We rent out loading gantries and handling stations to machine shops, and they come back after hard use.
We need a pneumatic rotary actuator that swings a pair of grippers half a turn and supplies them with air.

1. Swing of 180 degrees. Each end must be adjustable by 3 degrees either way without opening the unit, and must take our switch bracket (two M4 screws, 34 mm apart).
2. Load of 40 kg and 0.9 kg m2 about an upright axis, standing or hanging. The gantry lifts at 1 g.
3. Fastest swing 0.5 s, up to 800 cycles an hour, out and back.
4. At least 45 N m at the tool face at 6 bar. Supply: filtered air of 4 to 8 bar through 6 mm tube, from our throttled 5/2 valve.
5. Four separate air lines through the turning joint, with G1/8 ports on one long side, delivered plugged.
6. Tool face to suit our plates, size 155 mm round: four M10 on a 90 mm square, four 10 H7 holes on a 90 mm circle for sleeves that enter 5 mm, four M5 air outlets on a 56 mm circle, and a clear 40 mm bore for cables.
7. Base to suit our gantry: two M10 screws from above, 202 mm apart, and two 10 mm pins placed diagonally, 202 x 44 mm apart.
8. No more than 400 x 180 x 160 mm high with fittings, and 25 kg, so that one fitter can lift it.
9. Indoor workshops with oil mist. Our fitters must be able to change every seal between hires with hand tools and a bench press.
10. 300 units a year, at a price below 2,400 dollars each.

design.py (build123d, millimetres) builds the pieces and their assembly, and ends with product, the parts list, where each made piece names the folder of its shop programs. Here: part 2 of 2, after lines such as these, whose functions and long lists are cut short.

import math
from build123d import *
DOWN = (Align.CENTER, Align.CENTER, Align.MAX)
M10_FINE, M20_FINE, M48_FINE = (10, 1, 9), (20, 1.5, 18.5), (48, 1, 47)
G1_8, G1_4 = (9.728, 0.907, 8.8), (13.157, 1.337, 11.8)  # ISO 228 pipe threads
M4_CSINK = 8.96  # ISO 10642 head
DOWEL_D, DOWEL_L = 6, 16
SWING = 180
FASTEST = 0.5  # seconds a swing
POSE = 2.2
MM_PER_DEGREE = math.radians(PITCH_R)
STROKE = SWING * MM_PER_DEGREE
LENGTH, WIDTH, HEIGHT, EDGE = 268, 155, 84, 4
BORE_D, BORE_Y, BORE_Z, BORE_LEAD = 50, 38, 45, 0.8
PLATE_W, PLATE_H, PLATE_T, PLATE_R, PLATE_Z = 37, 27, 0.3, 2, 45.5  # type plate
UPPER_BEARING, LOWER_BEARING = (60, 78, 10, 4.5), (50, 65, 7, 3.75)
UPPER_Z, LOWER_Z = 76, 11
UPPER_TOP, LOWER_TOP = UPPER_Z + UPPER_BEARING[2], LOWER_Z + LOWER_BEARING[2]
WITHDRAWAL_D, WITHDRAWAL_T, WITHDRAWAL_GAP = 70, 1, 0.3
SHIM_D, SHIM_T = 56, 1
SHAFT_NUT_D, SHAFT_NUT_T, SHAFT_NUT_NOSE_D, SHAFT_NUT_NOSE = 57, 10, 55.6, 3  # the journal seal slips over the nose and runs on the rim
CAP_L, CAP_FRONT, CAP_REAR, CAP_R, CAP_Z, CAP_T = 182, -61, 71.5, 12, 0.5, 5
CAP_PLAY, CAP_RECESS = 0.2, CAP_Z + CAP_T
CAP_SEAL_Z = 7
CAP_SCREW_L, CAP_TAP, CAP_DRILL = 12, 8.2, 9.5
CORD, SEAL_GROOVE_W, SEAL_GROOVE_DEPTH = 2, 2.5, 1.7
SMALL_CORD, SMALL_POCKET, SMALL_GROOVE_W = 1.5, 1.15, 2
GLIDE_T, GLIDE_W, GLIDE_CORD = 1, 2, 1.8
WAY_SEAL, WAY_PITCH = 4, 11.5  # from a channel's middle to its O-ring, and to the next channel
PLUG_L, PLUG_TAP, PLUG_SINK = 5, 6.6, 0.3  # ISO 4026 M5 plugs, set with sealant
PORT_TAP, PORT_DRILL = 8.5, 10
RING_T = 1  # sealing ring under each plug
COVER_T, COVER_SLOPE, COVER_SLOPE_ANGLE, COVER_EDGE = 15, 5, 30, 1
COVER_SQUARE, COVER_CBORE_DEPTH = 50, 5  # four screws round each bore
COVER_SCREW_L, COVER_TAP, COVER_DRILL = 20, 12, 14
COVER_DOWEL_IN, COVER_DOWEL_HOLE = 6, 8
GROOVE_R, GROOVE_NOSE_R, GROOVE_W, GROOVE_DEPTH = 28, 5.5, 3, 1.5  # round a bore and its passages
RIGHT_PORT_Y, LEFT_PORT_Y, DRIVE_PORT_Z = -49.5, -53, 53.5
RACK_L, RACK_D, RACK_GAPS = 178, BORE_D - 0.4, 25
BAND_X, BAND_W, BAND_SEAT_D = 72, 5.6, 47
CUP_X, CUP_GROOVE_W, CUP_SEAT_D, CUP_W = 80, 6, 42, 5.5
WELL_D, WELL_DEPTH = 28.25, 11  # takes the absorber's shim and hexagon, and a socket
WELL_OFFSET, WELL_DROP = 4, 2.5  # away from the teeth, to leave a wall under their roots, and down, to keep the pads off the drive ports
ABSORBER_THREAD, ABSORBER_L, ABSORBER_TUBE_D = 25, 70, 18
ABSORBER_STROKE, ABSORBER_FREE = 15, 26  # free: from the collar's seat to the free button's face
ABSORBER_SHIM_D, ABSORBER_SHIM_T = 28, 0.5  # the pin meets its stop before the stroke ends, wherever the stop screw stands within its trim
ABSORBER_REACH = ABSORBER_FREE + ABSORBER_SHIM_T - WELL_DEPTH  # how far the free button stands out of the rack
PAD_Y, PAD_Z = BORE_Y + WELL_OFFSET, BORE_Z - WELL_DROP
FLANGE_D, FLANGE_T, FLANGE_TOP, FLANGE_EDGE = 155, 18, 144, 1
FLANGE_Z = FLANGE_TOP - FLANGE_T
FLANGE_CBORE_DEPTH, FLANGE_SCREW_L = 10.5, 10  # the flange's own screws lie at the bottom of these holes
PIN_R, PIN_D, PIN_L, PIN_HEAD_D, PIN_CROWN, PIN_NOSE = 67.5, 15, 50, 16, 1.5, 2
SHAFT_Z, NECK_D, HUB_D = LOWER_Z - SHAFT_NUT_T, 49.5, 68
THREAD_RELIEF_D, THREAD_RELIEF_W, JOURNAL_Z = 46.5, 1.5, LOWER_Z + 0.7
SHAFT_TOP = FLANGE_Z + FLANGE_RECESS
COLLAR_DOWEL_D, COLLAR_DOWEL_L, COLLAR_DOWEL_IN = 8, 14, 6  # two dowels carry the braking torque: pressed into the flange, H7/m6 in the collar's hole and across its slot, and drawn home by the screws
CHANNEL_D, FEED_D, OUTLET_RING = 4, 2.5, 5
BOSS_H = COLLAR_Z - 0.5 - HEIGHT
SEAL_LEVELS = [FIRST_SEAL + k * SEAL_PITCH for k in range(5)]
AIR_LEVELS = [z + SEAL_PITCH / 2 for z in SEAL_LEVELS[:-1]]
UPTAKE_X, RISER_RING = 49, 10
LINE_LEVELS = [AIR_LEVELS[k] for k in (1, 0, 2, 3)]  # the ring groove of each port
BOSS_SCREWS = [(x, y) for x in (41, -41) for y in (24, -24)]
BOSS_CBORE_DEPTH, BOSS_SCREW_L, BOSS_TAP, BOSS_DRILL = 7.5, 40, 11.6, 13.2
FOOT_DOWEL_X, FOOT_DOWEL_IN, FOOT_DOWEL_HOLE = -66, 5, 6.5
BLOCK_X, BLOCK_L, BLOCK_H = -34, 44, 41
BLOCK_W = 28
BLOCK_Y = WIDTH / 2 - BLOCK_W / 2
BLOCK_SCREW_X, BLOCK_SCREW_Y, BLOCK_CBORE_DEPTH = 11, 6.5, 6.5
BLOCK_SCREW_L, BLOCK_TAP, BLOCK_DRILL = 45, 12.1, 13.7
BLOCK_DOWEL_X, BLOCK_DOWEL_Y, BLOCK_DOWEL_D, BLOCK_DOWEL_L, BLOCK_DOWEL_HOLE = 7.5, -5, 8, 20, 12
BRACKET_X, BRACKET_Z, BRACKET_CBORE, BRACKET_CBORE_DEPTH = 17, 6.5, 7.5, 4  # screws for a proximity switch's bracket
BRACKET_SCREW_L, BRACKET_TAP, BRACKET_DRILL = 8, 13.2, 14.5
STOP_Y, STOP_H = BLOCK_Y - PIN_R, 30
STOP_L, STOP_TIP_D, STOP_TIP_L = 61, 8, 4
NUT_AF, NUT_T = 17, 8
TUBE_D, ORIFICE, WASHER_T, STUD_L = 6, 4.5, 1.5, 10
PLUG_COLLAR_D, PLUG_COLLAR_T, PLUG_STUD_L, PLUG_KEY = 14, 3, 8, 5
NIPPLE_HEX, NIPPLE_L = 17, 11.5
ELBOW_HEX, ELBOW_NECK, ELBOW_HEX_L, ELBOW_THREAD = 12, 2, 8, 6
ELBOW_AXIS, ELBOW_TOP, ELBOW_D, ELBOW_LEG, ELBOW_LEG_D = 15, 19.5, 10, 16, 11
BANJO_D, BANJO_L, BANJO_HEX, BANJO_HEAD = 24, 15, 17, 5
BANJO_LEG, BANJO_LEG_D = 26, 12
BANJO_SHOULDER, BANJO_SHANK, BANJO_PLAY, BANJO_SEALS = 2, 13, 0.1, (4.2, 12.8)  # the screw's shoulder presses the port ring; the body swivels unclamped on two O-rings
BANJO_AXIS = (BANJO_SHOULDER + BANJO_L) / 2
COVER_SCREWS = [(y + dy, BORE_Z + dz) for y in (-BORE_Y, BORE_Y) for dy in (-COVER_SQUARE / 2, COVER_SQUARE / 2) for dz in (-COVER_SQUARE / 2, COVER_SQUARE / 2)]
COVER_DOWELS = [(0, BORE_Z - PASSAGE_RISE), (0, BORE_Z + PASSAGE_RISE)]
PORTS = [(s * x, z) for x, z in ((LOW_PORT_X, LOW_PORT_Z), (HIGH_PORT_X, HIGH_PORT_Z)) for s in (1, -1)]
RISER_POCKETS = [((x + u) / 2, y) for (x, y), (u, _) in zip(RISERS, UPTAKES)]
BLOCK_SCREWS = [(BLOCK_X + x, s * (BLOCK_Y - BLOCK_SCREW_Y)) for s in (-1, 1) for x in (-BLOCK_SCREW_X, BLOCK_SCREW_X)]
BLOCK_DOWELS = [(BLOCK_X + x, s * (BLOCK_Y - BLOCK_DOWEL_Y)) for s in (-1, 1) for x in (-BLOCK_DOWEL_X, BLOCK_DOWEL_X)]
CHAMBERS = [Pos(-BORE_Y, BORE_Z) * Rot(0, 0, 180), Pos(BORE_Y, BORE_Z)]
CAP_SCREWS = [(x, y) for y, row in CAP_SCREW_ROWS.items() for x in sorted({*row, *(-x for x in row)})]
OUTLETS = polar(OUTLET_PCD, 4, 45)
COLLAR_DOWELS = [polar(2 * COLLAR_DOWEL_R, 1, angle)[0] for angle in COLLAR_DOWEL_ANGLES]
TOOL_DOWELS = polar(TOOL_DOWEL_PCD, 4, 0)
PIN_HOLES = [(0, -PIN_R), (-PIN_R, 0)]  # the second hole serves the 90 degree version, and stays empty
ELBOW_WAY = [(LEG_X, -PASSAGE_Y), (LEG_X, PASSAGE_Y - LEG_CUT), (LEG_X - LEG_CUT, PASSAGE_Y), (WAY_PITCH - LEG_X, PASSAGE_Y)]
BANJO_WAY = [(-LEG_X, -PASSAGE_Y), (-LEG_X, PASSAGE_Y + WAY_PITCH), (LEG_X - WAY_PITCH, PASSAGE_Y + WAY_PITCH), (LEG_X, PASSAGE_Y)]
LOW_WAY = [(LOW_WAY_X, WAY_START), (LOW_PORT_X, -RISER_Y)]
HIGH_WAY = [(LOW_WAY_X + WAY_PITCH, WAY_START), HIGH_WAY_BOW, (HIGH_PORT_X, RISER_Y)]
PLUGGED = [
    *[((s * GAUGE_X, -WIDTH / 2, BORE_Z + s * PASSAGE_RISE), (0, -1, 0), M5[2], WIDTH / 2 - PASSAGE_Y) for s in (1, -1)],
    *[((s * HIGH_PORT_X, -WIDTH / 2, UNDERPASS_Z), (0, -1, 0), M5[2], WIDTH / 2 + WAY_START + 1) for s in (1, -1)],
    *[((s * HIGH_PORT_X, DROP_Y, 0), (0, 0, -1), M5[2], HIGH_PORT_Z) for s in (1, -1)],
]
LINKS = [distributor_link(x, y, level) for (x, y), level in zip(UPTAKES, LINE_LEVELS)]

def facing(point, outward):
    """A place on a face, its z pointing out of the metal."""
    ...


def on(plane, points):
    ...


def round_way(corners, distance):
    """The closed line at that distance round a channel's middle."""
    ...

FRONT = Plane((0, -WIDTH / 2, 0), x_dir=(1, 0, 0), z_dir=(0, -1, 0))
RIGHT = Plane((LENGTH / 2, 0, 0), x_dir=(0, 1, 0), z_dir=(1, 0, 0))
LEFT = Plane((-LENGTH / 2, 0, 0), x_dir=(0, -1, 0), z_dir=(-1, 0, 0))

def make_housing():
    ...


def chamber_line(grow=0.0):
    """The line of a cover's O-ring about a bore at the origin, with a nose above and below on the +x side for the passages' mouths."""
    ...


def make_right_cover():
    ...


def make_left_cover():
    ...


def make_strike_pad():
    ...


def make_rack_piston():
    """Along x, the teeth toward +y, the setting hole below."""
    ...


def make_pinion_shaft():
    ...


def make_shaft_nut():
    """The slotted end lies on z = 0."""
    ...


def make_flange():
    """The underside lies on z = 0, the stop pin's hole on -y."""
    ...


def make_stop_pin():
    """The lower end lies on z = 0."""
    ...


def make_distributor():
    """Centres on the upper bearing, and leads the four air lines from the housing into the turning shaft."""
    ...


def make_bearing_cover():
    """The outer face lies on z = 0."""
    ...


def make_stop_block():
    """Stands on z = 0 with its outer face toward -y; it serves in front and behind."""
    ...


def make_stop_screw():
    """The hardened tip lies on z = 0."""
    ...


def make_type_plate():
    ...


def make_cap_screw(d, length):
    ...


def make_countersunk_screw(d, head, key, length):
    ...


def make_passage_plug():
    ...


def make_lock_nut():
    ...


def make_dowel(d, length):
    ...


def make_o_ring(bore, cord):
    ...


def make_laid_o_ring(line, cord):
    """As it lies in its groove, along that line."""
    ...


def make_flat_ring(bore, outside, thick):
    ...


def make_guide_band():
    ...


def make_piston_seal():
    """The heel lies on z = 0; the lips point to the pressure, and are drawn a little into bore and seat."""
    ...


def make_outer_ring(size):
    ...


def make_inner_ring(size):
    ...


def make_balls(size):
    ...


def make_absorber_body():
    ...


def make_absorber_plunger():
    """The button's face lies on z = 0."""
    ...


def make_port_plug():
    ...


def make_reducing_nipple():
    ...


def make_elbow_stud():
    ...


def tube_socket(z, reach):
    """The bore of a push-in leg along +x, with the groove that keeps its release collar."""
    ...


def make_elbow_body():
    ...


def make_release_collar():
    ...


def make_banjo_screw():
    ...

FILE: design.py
def make_banjo_body():
    with BuildPart() as body:
        with Locations((0, 0, BANJO_AXIS)):
            Cylinder(BANJO_D / 2, BANJO_L - BANJO_SHOULDER - 2 * BANJO_PLAY)
        fillet(body.edges().sort_by(Axis.Z)[-1], 1.5)
        with Locations(facing((BANJO_LEG, 0, BANJO_AXIS), (1, 0, 0))):
            Cylinder(BANJO_LEG_D / 2, BANJO_LEG, align=DOWN)
        Hole(BANJO_SHANK / 2 + BANJO_PLAY / 2)
        with Locations((0, 0, BANJO_AXIS)):
            Cylinder(BANJO_SHANK / 2 + 2, ORIFICE + 0.3, mode=Mode.SUBTRACT)
        with Locations(*[(0, 0, z) for z in BANJO_SEALS]):
            Cylinder(BANJO_SHANK / 2 + SMALL_POCKET, SMALL_GROOVE_W, mode=Mode.SUBTRACT)
        tube_socket(BANJO_AXIS, BANJO_LEG)
    return body.part


if __name__ == "__main__":
    rack_x = (POSE - SWING / 2) * MM_PER_DEGREE  # the front rack; the rear one stands as far the other way
    pressed = RACK_L / 2 + ABSORBER_REACH - rack_x - LENGTH / 2  # the absorbers at the front left and the rear right
    rotor = Rot(0, 0, POSE)
    racks = [Pos(rack_x, -BORE_Y, BORE_Z), Pos(-rack_x, BORE_Y, BORE_Z) * Rot(0, 0, 180)]
    wells = [rack * facing((s * (RACK_L / 2 - WELL_DEPTH), -WELL_OFFSET, -WELL_DROP), (s, 0, 0)) for rack in racks for s in (-1, 1)]
    pads = [facing((s * LENGTH / 2, y, PAD_Z), (s, 0, 0)) for s, y in ((-1, -PAD_Y), (1, -PAD_Y), (1, PAD_Y), (-1, PAD_Y))]
    blocks = [Pos(BLOCK_X, -BLOCK_Y, HEIGHT), Pos(BLOCK_X, BLOCK_Y, HEIGHT) * Rot(0, 0, 180)]
    stop_line = lambda x, side: Pos(x, side * PIN_R, HEIGHT + STOP_H) * Rot(0, -90, 0)
    port_a = RIGHT.location * Pos(RIGHT_PORT_Y, DRIVE_PORT_Z, COVER_T) * Rot(0, 0, -90)
    port_b = LEFT.location * Pos(-LEFT_PORT_Y, DRIVE_PORT_Z, COVER_T) * Rot(0, 0, -90)
    elbow = port_a * Pos(0, 0, WASHER_T + NIPPLE_L)
    banjo = port_b * Pos(0, 0, WASHER_T)
    under = Rot(180, 0, 0)
    in_groove = Pos(0, 0, CAP_RECESS - SMALL_POCKET / 2)
    both_sides = [in_groove, in_groove * Rot(0, 180, 0)]

    rack_piston, stop_block, stop_screw, strike_pad = make_rack_piston(), make_stop_block(), make_stop_screw(), make_strike_pad()
    piston_seal, guide_band = make_piston_seal(), make_guide_band()
    absorber_body, absorber_plunger, absorber_shim = make_absorber_body(), make_absorber_plunger(), make_flat_ring(M20_FINE[0] + 0.1, ABSORBER_SHIM_D, ABSORBER_SHIM_T)
    dowel, block_dowel, flange_dowel = make_dowel(DOWEL_D, DOWEL_L), make_dowel(BLOCK_DOWEL_D, BLOCK_DOWEL_L), make_dowel(COLLAR_DOWEL_D, COLLAR_DOWEL_L)
    cover_screw, boss_screw, block_screw = (make_cap_screw(6, length) for length in (COVER_SCREW_L, BOSS_SCREW_L, BLOCK_SCREW_L))
    bracket_screw, lock_nut, passage_plug = make_cap_screw(4, BRACKET_SCREW_L), make_lock_nut(), make_passage_plug()
    flange_screw, cap_screw = make_cap_screw(5, FLANGE_SCREW_L), make_countersunk_screw(4, M4_CSINK, 2.5, CAP_SCREW_L)
    cover_ring, banjo_ring = make_laid_o_ring(chamber_line(), CORD), make_o_ring(BANJO_SHANK, SMALL_CORD)
    inner_way_ring, outer_way_ring, low_way_ring, high_way_ring = (make_laid_o_ring(round_way(way, WAY_SEAL), SMALL_CORD) for way in (ELBOW_WAY, BANJO_WAY, LOW_WAY, HIGH_WAY))
    glide_ring, glide_o_ring = make_flat_ring(HUB_D, HUB_D + 2 * GLIDE_T, GLIDE_W), make_o_ring(HUB_D + 2 * GLIDE_T, GLIDE_CORD)
    riser_ring, outlet_ring = make_o_ring(RISER_RING, SMALL_CORD), make_o_ring(OUTLET_RING, SMALL_CORD)
    port_plug, plug_ring, port_ring = make_port_plug(), make_flat_ring(10.2, 14, RING_T), make_flat_ring(13.4, 17, WASHER_T)
    release_collar = make_release_collar()

    assembly = Compound(children=[
        Location() * make_housing(),  # Housing-1
        RIGHT.location * make_right_cover(),  # Right cover-1
        LEFT.location * make_left_cover(),  # Left cover-1
        Pos(0, 0, HEIGHT) * make_distributor(),  # Distributor-1
        Pos(0, 0, CAP_Z) * make_bearing_cover(),  # Bearing cover-1
        rotor * make_pinion_shaft(),  # Pinion shaft-1
        rotor * Pos(0, 0, SHAFT_Z) * make_shaft_nut(),  # Shaft nut-1
        rotor * Pos(0, 0, FLANGE_Z) * make_flange(),  # Flange-1
        *[rack * rack_piston for rack in racks],  # Rack piston
        *[block * stop_block for block in blocks],  # Stop block
        *[stop_line(-PIN_D / 2, side) * stop_screw for side in (-1, 1)],  # Stop screw
        *[place * strike_pad for place in pads],  # Strike pad
        FRONT.location * Pos(0, PLATE_Z) * make_type_plate(),  # Type plate-1
        rotor * Pos(*PIN_HOLES[0], FLANGE_TOP - PIN_L) * make_stop_pin(),  # Stop pin-1
        Pos(0, 0, UPPER_Z) * make_outer_ring(UPPER_BEARING),  # Upper bearing outer ring-1
        Pos(0, 0, UPPER_Z) * make_inner_ring(UPPER_BEARING),  # Upper bearing inner ring-1
        Pos(0, 0, UPPER_Z) * make_balls(UPPER_BEARING),  # Upper bearing balls-1
        Pos(0, 0, LOWER_Z) * make_outer_ring(LOWER_BEARING),  # Lower bearing outer ring-1
        Pos(0, 0, LOWER_Z) * make_inner_ring(LOWER_BEARING),  # Lower bearing inner ring-1
        Pos(0, 0, LOWER_Z) * make_balls(LOWER_BEARING),  # Lower bearing balls-1
        Pos(0, 0, LOWER_TOP) * make_flat_ring(LOWER_BEARING[0] + 0.1, SHIM_D, SHIM_T),  # Shim-1
        Pos(0, 0, UPPER_TOP) * make_flat_ring(UPPER_BEARING[0] + 0.1, WITHDRAWAL_D, WITHDRAWAL_T),  # Withdrawal ring-1
        *[rack * facing((s * (CUP_X + 0.1), 0, 0), (s, 0, 0)) * piston_seal for rack in racks for s in (-1, 1)],  # Piston seal
        *[rack * Pos(s * (BAND_X + 0.05), 0, 0) * Rot(0, s * 90, 0) * guide_band for rack in racks for s in (-1, 1)],  # Guide band
        *[well * absorber_shim for well in wells],  # Absorber shim
        *[well * Pos(0, 0, ABSORBER_SHIM_T) * absorber_body for well in wells],  # Absorber body
        *[well * Pos(0, 0, ABSORBER_SHIM_T + ABSORBER_FREE - push) * absorber_plunger for well, push in zip(wells, (pressed, 0, pressed, 0))],  # Absorber plunger
        *[end.location * chamber * Pos(0, 0, GROOVE_DEPTH / 2) * cover_ring for end in (RIGHT, LEFT) for chamber in CHAMBERS],  # Cover O-ring
        *[Pos(0, 0, HEIGHT + z - GLIDE_W / 2) * glide_ring for z in SEAL_LEVELS],  # Rotary seal
        *[Pos(0, 0, HEIGHT + z) * glide_o_ring for z in SEAL_LEVELS],  # Rotary seal O-ring
        Pos(0, 0, CAP_Z + CAP_SEAL_Z) * make_o_ring(SHAFT_NUT_D, CORD),  # Journal seal-1
        in_groove * inner_way_ring,  # Inner channel O-ring-1
        in_groove * outer_way_ring,  # Outer channel O-ring-1
        *[place * low_way_ring for place in both_sides],  # Low line O-ring
        *[place * high_way_ring for place in both_sides],  # High line O-ring
        *[Pos(x, y, HEIGHT + SMALL_POCKET / 2) * riser_ring for x, y in RISER_POCKETS],  # Riser O-ring
        *[rotor * Pos(x, y, SHAFT_TOP - SMALL_POCKET / 2) * outlet_ring for x, y in OUTLETS],  # Outlet O-ring
        *[place * cover_screw for end in (RIGHT, LEFT) for place in on(end.offset(COVER_T - COVER_CBORE_DEPTH), COVER_SCREWS)],  # Cover screw
        *[place * dowel for end in (RIGHT, LEFT) for place in on(end.offset(COVER_DOWEL_IN - DOWEL_L), COVER_DOWELS)],  # Dowel
        Pos(FOOT_DOWEL_X, 0, HEIGHT + FOOT_DOWEL_IN - DOWEL_L) * dowel,  # Dowel-5
        *[rotor * Pos(x, y, SHAFT_TOP + COLLAR_DOWEL_L - COLLAR_DOWEL_IN) * under * flange_dowel for x, y in COLLAR_DOWELS],  # Flange dowel
        *[Pos(x, y, HEIGHT + BOSS_H - BOSS_CBORE_DEPTH) * boss_screw for x, y in BOSS_SCREWS],  # Distributor screw
        *[rotor * Pos(x, y, FLANGE_TOP - FLANGE_CBORE_DEPTH) * flange_screw for x, y in TOOL_DOWELS],  # Flange screw
        *[Pos(x, y, CAP_Z) * under * cap_screw for x, y in CAP_SCREWS],  # Bearing cover screw
        *[Pos(x, y, HEIGHT + BLOCK_H - BLOCK_CBORE_DEPTH) * block_screw for x, y in BLOCK_SCREWS],  # Block screw
        *[Pos(x, y, HEIGHT - BLOCK_DOWEL_L / 2) * block_dowel for x, y in BLOCK_DOWELS],  # Block dowel
        *[block * facing((x, BRACKET_CBORE_DEPTH - BLOCK_W / 2, BRACKET_Z), (0, -1, 0)) * bracket_screw for block in blocks for x in (-BRACKET_X, BRACKET_X)],  # Bracket screw
        *[stop_line(BLOCK_X - BLOCK_L / 2, side) * Rot(0, 0, 15) * lock_nut for side in (-1, 1)],  # Lock nut
        *[facing(mouth, outward) * Pos(0, 0, -PLUG_SINK) * passage_plug for mouth, outward, *_ in PLUGGED],  # Passage plug
        *[Pos(0, 0, HEIGHT) * facing(mouth, outward) * Pos(0, 0, -PLUG_SINK) * passage_plug for mouth, outward, *_ in LINKS],  # Passage plug
        *[place * plug_ring for place in on(FRONT, PORTS)],  # Plug ring
        *[place * port_plug for place in on(FRONT.offset(RING_T), PORTS)],  # Port plug
        *[port * port_ring for port in (port_a, port_b)],  # Port ring
        port_a * Pos(0, 0, WASHER_T) * make_reducing_nipple(),  # Reducing nipple-1
        elbow * make_elbow_stud(),  # Elbow stud-1
        elbow * make_elbow_body(),  # Elbow body-1
        elbow * facing((ELBOW_LEG, 0, ELBOW_AXIS), (1, 0, 0)) * release_collar,  # Elbow collar-1
        banjo * make_banjo_screw(),  # Banjo screw-1
        banjo * make_banjo_body(),  # Banjo body-1
        banjo * facing((BANJO_LEG, 0, BANJO_AXIS), (1, 0, 0)) * release_collar,  # Banjo collar-1
        *[banjo * Pos(0, 0, z) * banjo_ring for z in BANJO_SEALS],  # Banjo O-ring
    ])

    def copies(name, *numbers):
        return [f"{name}-{n}" for n in numbers]

    def first(name, count):
        return copies(name, *range(1, count + 1))

    def thread(size, male, start, end):
        return {"male": male, "d": size[0], "pitch": size[1], "from": list(start), "to": list(end)}

    def put(names, way=None, travel=None):
        step = {"put": names if isinstance(names, list) else [names]}
        return {**step, "from": list(way), "travel": travel} if way else step

    def bearing(label, name, grams):
        parts = zip(("outer ring", "inner ring", "balls"), ("bearing steel", "bearing steel", "steel balls in a brass cage"), ("ground steel", "ground steel", "brass"), grams)
        return {f"{label} bearing {part}": {"bought": name, "material": material, "finish": finish, "grams": g} for part, material, finish, g in parts}

    def rack_steps(n, near):
        """near: the way to the end that goes in last."""
        steps = [put(f"Rack piston-{n}")]
        for k, way in ((2 * n - 1, (near, 0, 0)), (2 * n, (-near, 0, 0))):
            steps += [put(f"Guide band-{k}", way, 25), put(f"Absorber shim-{k}", way, 15), put([f"Absorber body-{k}", f"Absorber plunger-{k}"], way, 90)]
        return steps + [put(f"Piston seal-{2 * n - 1}", (near, 0, 0), 35)]

    def absorber_joint(name, n, rack, push):
        return {"name": name, "type": "slide", "on": rack, "moves": name.replace("absorber", "plunger"), "at": list(wells[n - 1].position),
                "axis": [-math.copysign(1, pads[n - 1].position.X), 0, 0], "range": [-push, ABSORBER_STROKE - push]}

    def block_steps(n, side):
        pair = (2 * n - 1, 2 * n)
        return [put(f"Stop block-{n}"), put(f"Stop screw-{n}", (-1, 0, 0), 60), put(f"Lock nut-{n}", (-1, 0, 0), 15), put(copies("Bracket screw", *pair), (0, side, 0), 15)]

    nitrile = {"material": "rubber NBR", "finish": "black rubber"}
    plated = {"material": "brass", "finish": "nickel"}
    absorber = "hydraulic shock absorber M20x1.5 with collar, 15 mm stroke, 70 J, 45 kJ an hour, self-compensating heavy grade for 0.1 to 0.5 m/s, spring return, for pressure chambers to 10 bar"
    absorbers = [("front absorber", 1, "front rack", pressed), ("second front absorber", 2, "front rack", 0), ("second rear absorber", 3, "rear rack", pressed), ("rear absorber", 4, "rear rack", 0)]
    way_rings = ["Inner channel O-ring-1", "Outer channel O-ring-1", *first("Low line O-ring", 2), *first("High line O-ring", 2)]
    elbow_name, banjo_name = "all-metal swivel elbow G1/8 for 6 mm tube, push-in, 16 bar", "swivel banjo fitting G1/4 for 6 mm tube, push-in, shouldered screw, body on two O-rings, 10 bar"
    rack_range = [-POSE * MM_PER_DEGREE, STROKE - POSE * MM_PER_DEGREE]
    thrust = 0.9 * math.pi / 4 * BORE_D**2 / 10  # N a bar on each piston, less its friction: at 6 bar 63.6 N m in theory, 57 at the pinion, 52 at the flange

    product = {
        "name": "Pneumatic flat swivel unit, size 155, 180 degrees, with four air feed-throughs",
        "yearly": 300,
        "pieces": {
            "Housing": {"folder": "housing", "material": "aluminium 6061-T6", "finish": "#22221f anodised aluminium"},
            "Right cover": {"folder": "right_cover", "material": "aluminium 6061-T6", "finish": "#1c1c1e anodised aluminium"},
            "Left cover": {"folder": "left_cover", "material": "aluminium 6061-T6", "finish": "#1c1c1e anodised aluminium"},
            "Distributor": {"folder": "distributor", "material": "aluminium 6061-T6", "finish": "#1c1c1e anodised aluminium"},
            "Bearing cover": {"folder": "bearing_cover", "material": "aluminium 6061-T6", "finish": "#1c1c1e anodised aluminium"},
            "Pinion shaft": {"folder": "pinion_shaft", "material": "alloy steel 42CrMo4", "finish": "blackened steel",
                             "threads": [thread(M48_FINE, True, (0, 0, SHAFT_Z), (0, 0, JOURNAL_Z - THREAD_RELIEF_W))]},
            "Shaft nut": {"folder": "shaft_nut", "material": "steel C45", "finish": "blackened steel", "threads": [thread(M48_FINE, False, (0, 0, 0), (0, 0, SHAFT_NUT_T))]},
            "Flange": {"folder": "flange", "material": "steel C45", "finish": "#8c8c8a steel", "inside": "#262626 steel"},
            "Rack piston": {"folder": "rack_piston", "material": "alloy steel 42CrMo4", "finish": "ground steel"},
            "Stop block": {"folder": "stop_block", "material": "steel C45", "finish": "blackened steel",
                           "threads": [thread(M10_FINE, False, (-BLOCK_L / 2, STOP_Y, STOP_H), (BLOCK_L / 2, STOP_Y, STOP_H))]},
            "Stop screw": {"folder": "stop_screw", "material": "alloy steel 42CrMo4", "finish": "steel", "threads": [thread(M10_FINE, True, (0, 0, STOP_TIP_L), (0, 0, STOP_L))]},
            "Strike pad": {"folder": "strike_pad", "material": "tool steel O1", "finish": "ground steel"},
            "Type plate": {"folder": "type_plate", "material": "aluminium 1050-H14", "finish": "aluminium"},
            "Stop pin": {"folder": "stop_pin", "material": "case-hardening steel 16MnCr5", "finish": "ground steel"},
            **bearing("Upper", "thin section bearing 60 x 78 x 10, radial, 11.4 kN", (48.6, 42.7, 11.9)),
            **bearing("Lower", "thin section bearing 50 x 65 x 7, radial, 6.1 kN", (23, 20, 7)),
            "Shim": {"bought": "shim ring 50 x 56 x 1, steel", "material": "spring steel", "finish": "steel", "grams": 3.8},
            "Withdrawal ring": {"bought": "shim ring 60 x 70 x 1, steel", "material": "spring steel", "finish": "steel", "grams": 7.9},
            "Absorber shim": {"bought": "shim ring 20 x 28 x 0.5, steel, DIN 988", "material": "steel strip, cold rolled", "finish": "steel", "grams": 1.2},
            "Piston seal": {"bought": "pneumatic piston seal 50 x 42 x 5.5, nitrile u-cup, 16 bar", **nitrile, "grams": 2.8},
            "Guide band": {"bought": "split piston guide ring 50 x 47 x 5.5, bronze-filled PTFE", "material": "PTFE", "finish": "#6b4a2b plastic", "grams": 3.8, "flexible": True},
            "Absorber body": {"bought": absorber, "material": "steel", "finish": "blackened steel", "grams": 138, "threads": [thread(M20_FINE, True, (0, 0, 0), (0, 0, -ABSORBER_THREAD))]},
            "Absorber plunger": {"bought": absorber, "material": "hardened steel", "finish": "chrome", "grams": 8},
            "Cover O-ring": {"bought": "O-ring 60 x 2, NBR 70", **nitrile, "grams": 0.75},
            "Inner channel O-ring": {"bought": "O-ring 150 x 1.5, NBR 70", **nitrile, "grams": 1},
            "Outer channel O-ring": {"bought": "O-ring 178 x 1.5, NBR 70", **nitrile, "grams": 1.2},
            "Low line O-ring": {"bought": "O-ring 34 x 1.5, NBR 70", **nitrile, "grams": 0.25},
            "High line O-ring": {"bought": "O-ring 44 x 1.5, NBR 70", **nitrile, "grams": 0.3},
            "Rotary seal": {"bought": "rotary seal ring 68 x 70 x 2, carbon-filled PTFE, for a groove of 72.9 x 2.2", "material": "PTFE", "finish": "#3a3a3a plastic", "grams": 0.9, "flexible": True},
            "Rotary seal O-ring": {"bought": f"ORING {HUB_D + 2 * GLIDE_T}x{GLIDE_CORD}", **nitrile},
            "Journal seal": {"bought": f"ORING {SHAFT_NUT_D}x{CORD}", **nitrile},
            "Riser O-ring": {"bought": f"ORING {RISER_RING}x{SMALL_CORD}", **nitrile},
            "Outlet O-ring": {"bought": f"ORING {OUTLET_RING}x{SMALL_CORD}", **nitrile},
            "Cover screw": {"bought": f"ISO4762 M6x{COVER_SCREW_L}", "finish": "zinc steel"},
            "Dowel": {"bought": "hardened dowel pin 6 m6 x 16, steel, ISO 8734", "material": "hardened steel, 60 HRC", "finish": "ground steel", "grams": 3.55},
            "Flange dowel": {"bought": "hardened dowel pin 8 m6 x 14, steel, ISO 8734", "material": "hardened steel, 60 HRC", "finish": "ground steel", "grams": 5.5},
            "Distributor screw": {"bought": f"ISO4762 M6x{BOSS_SCREW_L}", "finish": "zinc steel"},
            "Flange screw": {"bought": f"ISO4762 M5x{FLANGE_SCREW_L}", "finish": "blackened steel"},  # class 12.9
            "Bearing cover screw": {"bought": f"ISO10642 M4x{CAP_SCREW_L}", "finish": "zinc steel"},
            "Block screw": {"bought": f"ISO4762 M6x{BLOCK_SCREW_L}", "finish": "zinc steel"},
            "Block dowel": {"bought": "hardened dowel pin 8 m6 x 20, steel, ISO 8734", "material": "hardened steel, 60 HRC", "finish": "ground steel", "grams": 7.9},
            "Bracket screw": {"bought": f"ISO4762 M4x{BRACKET_SCREW_L}", "finish": "zinc steel"},
            "Lock nut": {"bought": "hexagon nut DIN 934 M10x1, class 8", "material": "steel", "finish": "zinc steel", "grams": 11, "threads": [thread(M10_FINE, False, (0, 0, 0), (0, 0, NUT_T))]},
            "Passage plug": {"bought": f"ISO4026 M5x{PLUG_L}", "finish": "steel"},
            "Plug ring": {"bought": "flat sealing ring DIN 7603 10 x 14 x 1, aluminium, for G1/8", "material": "aluminium, soft", "finish": "aluminium", "grams": 0.2},
            "Port plug": {"bought": "screw plug DIN908 G1/8, steel, hexagon socket 5", "material": "mild steel S235", "finish": "nickel", "grams": 7.1,
                          "threads": [thread(G1_8, True, (0, 0, 0), (0, 0, -PLUG_STUD_L))]},
            "Port ring": {"bought": "flat sealing ring DIN 7603 13 x 17 x 1.5, aluminium, for G1/4", "material": "aluminium, soft", "finish": "aluminium", "grams": 0.5},
            "Reducing nipple": {"bought": "long reducing nipple G1/4 male to G1/8 female, 16 bar", **plated, "grams": 27,
                                "threads": [thread(G1_4, True, (0, 0, 0), (0, 0, -STUD_L)), thread(G1_8, False, (0, 0, NIPPLE_L), (0, 0, NIPPLE_L - ELBOW_THREAD - 3))]},
            "Elbow stud": {"bought": elbow_name, **plated, "grams": 11, "threads": [thread(G1_8, True, (0, 0, 0), (0, 0, -ELBOW_THREAD))]},
            "Elbow body": {"bought": elbow_name, **plated, "grams": 11},
            "Elbow collar": {"bought": elbow_name, "material": "pom", "finish": "#a89418 plastic", "grams": 0.4},
            "Banjo screw": {"bought": banjo_name, **plated, "grams": 31, "threads": [thread(G1_4, True, (0, 0, 0), (0, 0, -STUD_L))]},
            "Banjo body": {"bought": banjo_name, "material": "pbt", "finish": "black plastic", "grams": 8},
            "Banjo collar": {"bought": banjo_name, "material": "pom", "finish": "black plastic", "grams": 0.4},
            "Banjo O-ring": {"bought": banjo_name, **nitrile, "grams": 0.1},
        },
        "bodies": {
            "housing": ["Housing-1"],
            "rotor": ["Pinion shaft-1", "Shaft nut-1", "Flange-1", "Stop pin-1", "Upper bearing inner ring-1", "Lower bearing inner ring-1", "Shim-1", "Withdrawal ring-1",
                      *first("Outlet O-ring", 4), *first("Flange screw", 4), *first("Flange dowel", 2)],
            **{f"{side} rack": [f"Rack piston-{n}", *[f"{name}-{k}" for name in ("Absorber body", "Absorber shim", "Piston seal", "Guide band") for k in (2 * n - 1, 2 * n)]]
               for n, side in ((1, "front"), (2, "rear"))},
            **{name.replace("absorber", "plunger"): [f"Absorber plunger-{n}"] for name, n, *_ in absorbers},
        },
        "joins": [
            ["Stop pin-1", "Flange-1", "press"],
            ["Stop pin-1", "Flange-1", "glue"],  # retaining compound, on the shank and round the head
            ["Upper bearing inner ring-1", "Pinion shaft-1", "press"],
            ["Type plate-1", "Housing-1", "glue"],
            *[[pad, f"{side} cover-1", "press"] for pad, side in zip(first("Strike pad", 4), ("Left", "Right", "Right", "Left"))],
            *[[pin, "Housing-1", "press"] for pin in first("Dowel", 5) + first("Block dowel", 4)],
            *[[pin, "Flange-1", "press"] for pin in first("Flange dowel", 2)],
            *[[plug, "Housing-1" if k < len(PLUGGED) else "Distributor-1", "glue"] for k, plug in enumerate(first("Passage plug", len(PLUGGED + LINKS)))],
            *[[fastener, "Pinion shaft-1", "glue"] for fastener in first("Flange screw", 4) + ["Shaft nut-1"]],
            *[[f"Absorber body-{n}", f"Rack piston-{(n + 1) // 2}", "glue"] for n in (1, 2, 3, 4)],
        ],
        "joints": [  # the stop screws move each end of the swing by TRIM either way and are locked by their nuts; the ranges are those of the middle setting
            {"name": "swivel", "type": "hinge", "on": "housing", "moves": "rotor", "at": [0, 0, FLANGE_TOP], "axis": [0, 0, 1], "range": [-POSE, SWING - POSE]},
            {"name": "front rack", "type": "slide", "on": "housing", "moves": "front rack", "at": [rack_x, -BORE_Y, BORE_Z], "axis": [1, 0, 0], "range": rack_range},
            {"name": "rear rack", "type": "slide", "on": "housing", "moves": "rear rack", "at": [-rack_x, BORE_Y, BORE_Z], "axis": [-1, 0, 0], "range": rack_range},
            *[absorber_joint(*entry) for entry in absorbers],
        ],
        "stops": [
            {"joint": "swivel", "at": -POSE, "between": ["Stop pin-1", "Stop screw-1"]},
            {"joint": "swivel", "at": SWING - POSE, "between": ["Stop pin-1", "Stop screw-2"]},
        ],

        "couples": [
            {"follows": "front rack", "drive": "swivel", "ratio": MM_PER_DEGREE, "between": ["Rack piston-1", "Pinion shaft-1"]},
            {"follows": "rear rack", "drive": "swivel", "ratio": MM_PER_DEGREE, "between": ["Rack piston-2", "Pinion shaft-1"]},
        ],
        "followers": [{"joint": name, "between": [f"Absorber plunger-{n}", f"Strike pad-{n}"], "toward": -1} for name, n, *_ in absorbers],
        # Supply: air of 4 to 8 bar, through the regulator set to 6 bar, the soft-start valve and the machine's 5/2 valve, whose exhaust throttles set a swing of 0.5 to 2 s. The banjo feeds the front left and rear right chambers and swings the flange
        # anticlockwise; the elbow feeds the other two and swings it back. The unit has no electric part. The machine guards the pin and its stops.
        "drives": [{"joint": f"{side} rack", "by": ["Housing-1", f"Rack piston-{n}"], "rated": round(6 * thrust), "peak": round(8 * thrust), "speed": round(STROKE / FASTEST), "brake": False}
                   for n, side in ((1, "front"), (2, "rear"))],
        "tools": [{"on": "Flange-1", "at": [0, 0, FLANGE_TOP], "payload_kg": 40}],  # of 0.9 kg m2 at most about the axis
        "order": [
            put("Housing-1"),
            *[put(f"Passage plug-{k + 1}", outward, 10) for k, (_, outward, *_) in enumerate(PLUGGED)],
            put(copies("Dowel", 1, 2), (1, 0, 0), 15), put(copies("Dowel", 3, 4), (-1, 0, 0), 15),
            put(["Dowel-5", *first("Block dowel", 4)], (0, 0, 1), 15),
            {"group": "front rack", "steps": rack_steps(1, -1)}, put("@front rack", (-1, 0, 0), 210), put("Piston seal-2", (1, 0, 0), 100),
            {"group": "rear rack", "steps": rack_steps(2, 1)}, put("@rear rack", (1, 0, 0), 210), put("Piston seal-4", (-1, 0, 0), 100),
            {"group": "shaft", "steps": [
                put("Distributor-1"),
                *[put(f"Passage plug-{len(PLUGGED) + k + 1}", outward, 25) for k, (_, outward, *_) in enumerate(LINKS)],
                *[put(ring, (0, 0, 1), 40) for ring in first("Rotary seal O-ring", 5)],
                *[{**put(seal), "in_place": "opened"} for seal in first("Rotary seal", 5)],  # each is folded to a kidney, opened in its groove and sized with a mandrel
                put("Pinion shaft-1", (0, 0, 1), 125),
                # the shaft stands on its collar, and a sleeve presses on the inner ring alone
                put("Withdrawal ring-1", (0, 0, -1), 90), put(["Upper bearing outer ring-1", "Upper bearing inner ring-1", "Upper bearing balls-1"], (0, 0, -1), 90),
                put(first("Riser O-ring", 4), (0, 0, -1), 5)]},
            # with the setting pins in the racks, the shaft slides home without force; the pins come out before the bearing cover goes on
            put("@shaft", (0, 0, 1), 90),
            put(first("Distributor screw", 4), (0, 0, 1), 60),
            put("Shim-1", (0, 0, -1), 25), put(["Lower bearing outer ring-1", "Lower bearing inner ring-1", "Lower bearing balls-1"], (0, 0, -1), 25), put("Shaft nut-1", (0, 0, -1), 15),
            {"group": "bearing cover", "steps": [put("Bearing cover-1"), put("Journal seal-1", (0, 0, 1), 10), *[put(ring, (0, 0, 1), 10) for ring in way_rings]]},
            put("@bearing cover", (0, 0, -1), 15), put(first("Bearing cover screw", len(CAP_SCREWS)), (0, 0, -1), 20),
            {"group": "front stop", "steps": block_steps(1, -1)}, put("@front stop", (0, 0, 1), 50),
            {"group": "rear stop", "steps": block_steps(2, 1)}, put("@rear stop", (0, 0, 1), 50),
            put(first("Block screw", 4), (0, 0, 1), 55),
            put(first("Outlet O-ring", 4), (0, 0, 1), 5),
            {"group": "flange", "steps": [put("Flange-1"), put(first("Flange dowel", 2), (0, 0, -1), 15), put("Stop pin-1", (0, 0, 1), 55)]},
            put("@flange", (0, 0, 1), 45), put(first("Flange screw", 4), (0, 0, 1), 25),
            {"group": "right cover", "steps": [put("Right cover-1"), put(copies("Strike pad", 2, 3), (-1, 0, 0), 10), put(copies("Cover O-ring", 1, 2), (-1, 0, 0), 5)]},
            put("@right cover", (1, 0, 0), 15), put(first("Cover screw", 8), (1, 0, 0), 30),
            {"group": "left cover", "steps": [put("Left cover-1"), put(copies("Strike pad", 1, 4), (1, 0, 0), 10), put(copies("Cover O-ring", 3, 4), (1, 0, 0), 5)]},
            put("@left cover", (-1, 0, 0), 15), put(copies("Cover screw", *range(9, 17)), (-1, 0, 0), 30),
            put("Port ring-1", (1, 0, 0), 5), put("Reducing nipple-1", (1, 0, 0), 15), put(["Elbow stud-1", "Elbow body-1", "Elbow collar-1"], (1, 0, 0), 15),
            put("Port ring-2", (-1, 0, 0), 5), put(["Banjo screw-1", "Banjo body-1", "Banjo collar-1", *first("Banjo O-ring", 2)], (-1, 0, 0), 15),
            put(first("Plug ring", 4), (0, -1, 0), 5), put(first("Port plug", 4), (0, -1, 0), 12),
            put("Type plate-1", (0, -1, 0), 5),
        ],
        "show": [
            {"move": {"swivel": -POSE}, "seconds": 0.3},
            {"move": {"swivel": SWING - POSE}, "seconds": 1.5},
            {"move": {"swivel": -POSE}, "seconds": 1.5},
            {"move": {"swivel": SWING - POSE}, "seconds": 1.3},
            {"move": {"swivel": 0}, "seconds": 1.3},
        ],
        "stands": False,
        "mounted": ["Housing-1"],
        "spec": {
            "size": [359, 156, 143],
            "mates": [["Right cover-1", "G1/4"], ["Left cover-1", "G1/4"], ["Housing-1", "G1/8"], ["Flange-1", "M10"], ["Flange-1", "M5"]],
            "work": [{"drive": "front rack", "by": "fluid", "out": "swivel", "travel": SWING, "newtons": 50000, "rated": round(2 * 6 * thrust)}],
            "loads": [
                {"on": "Flange-1", "newtons": 400, "way": [0, 0, -1]},
                {"on": "Flange-1", "newtons": 800, "way": [0, 0, 1]},  # the payload hanging from a gantry that lifts at 1 g
                {"joint": "swivel", "newton_metres": 85},  # stalled on a stop at 8 bar
                {"in": "Housing-1", "bar": 8},
            ],
            "flows": [
                {"of": "air", "bar": 6, "in": list((elbow * Pos(ELBOW_LEG - 5, 0, ELBOW_AXIS)).position), "out": [10 - LENGTH / 2, BORE_Y + 15, BORE_Z], "bore": 3},
                {"of": "air", "bar": 6, "in": list((banjo * Pos(BANJO_LEG - 5, 0, BANJO_AXIS)).position), "out": [LENGTH / 2 - 1.5, BORE_Y + 15, BORE_Z], "bore": 3},
                *[{"of": "air", "bar": 6, "in": [x, PORT_DRILL - 1.5 - WIDTH / 2, z], "out": list((rotor * Pos(*OUTLETS[AIR_LEVELS.index(level)], FLANGE_TOP - 3)).position), "bore": 2}
                  for (x, z), level in zip(PORTS, LINE_LEVELS)],
            ],
            "grams": 19000,
        },
    }
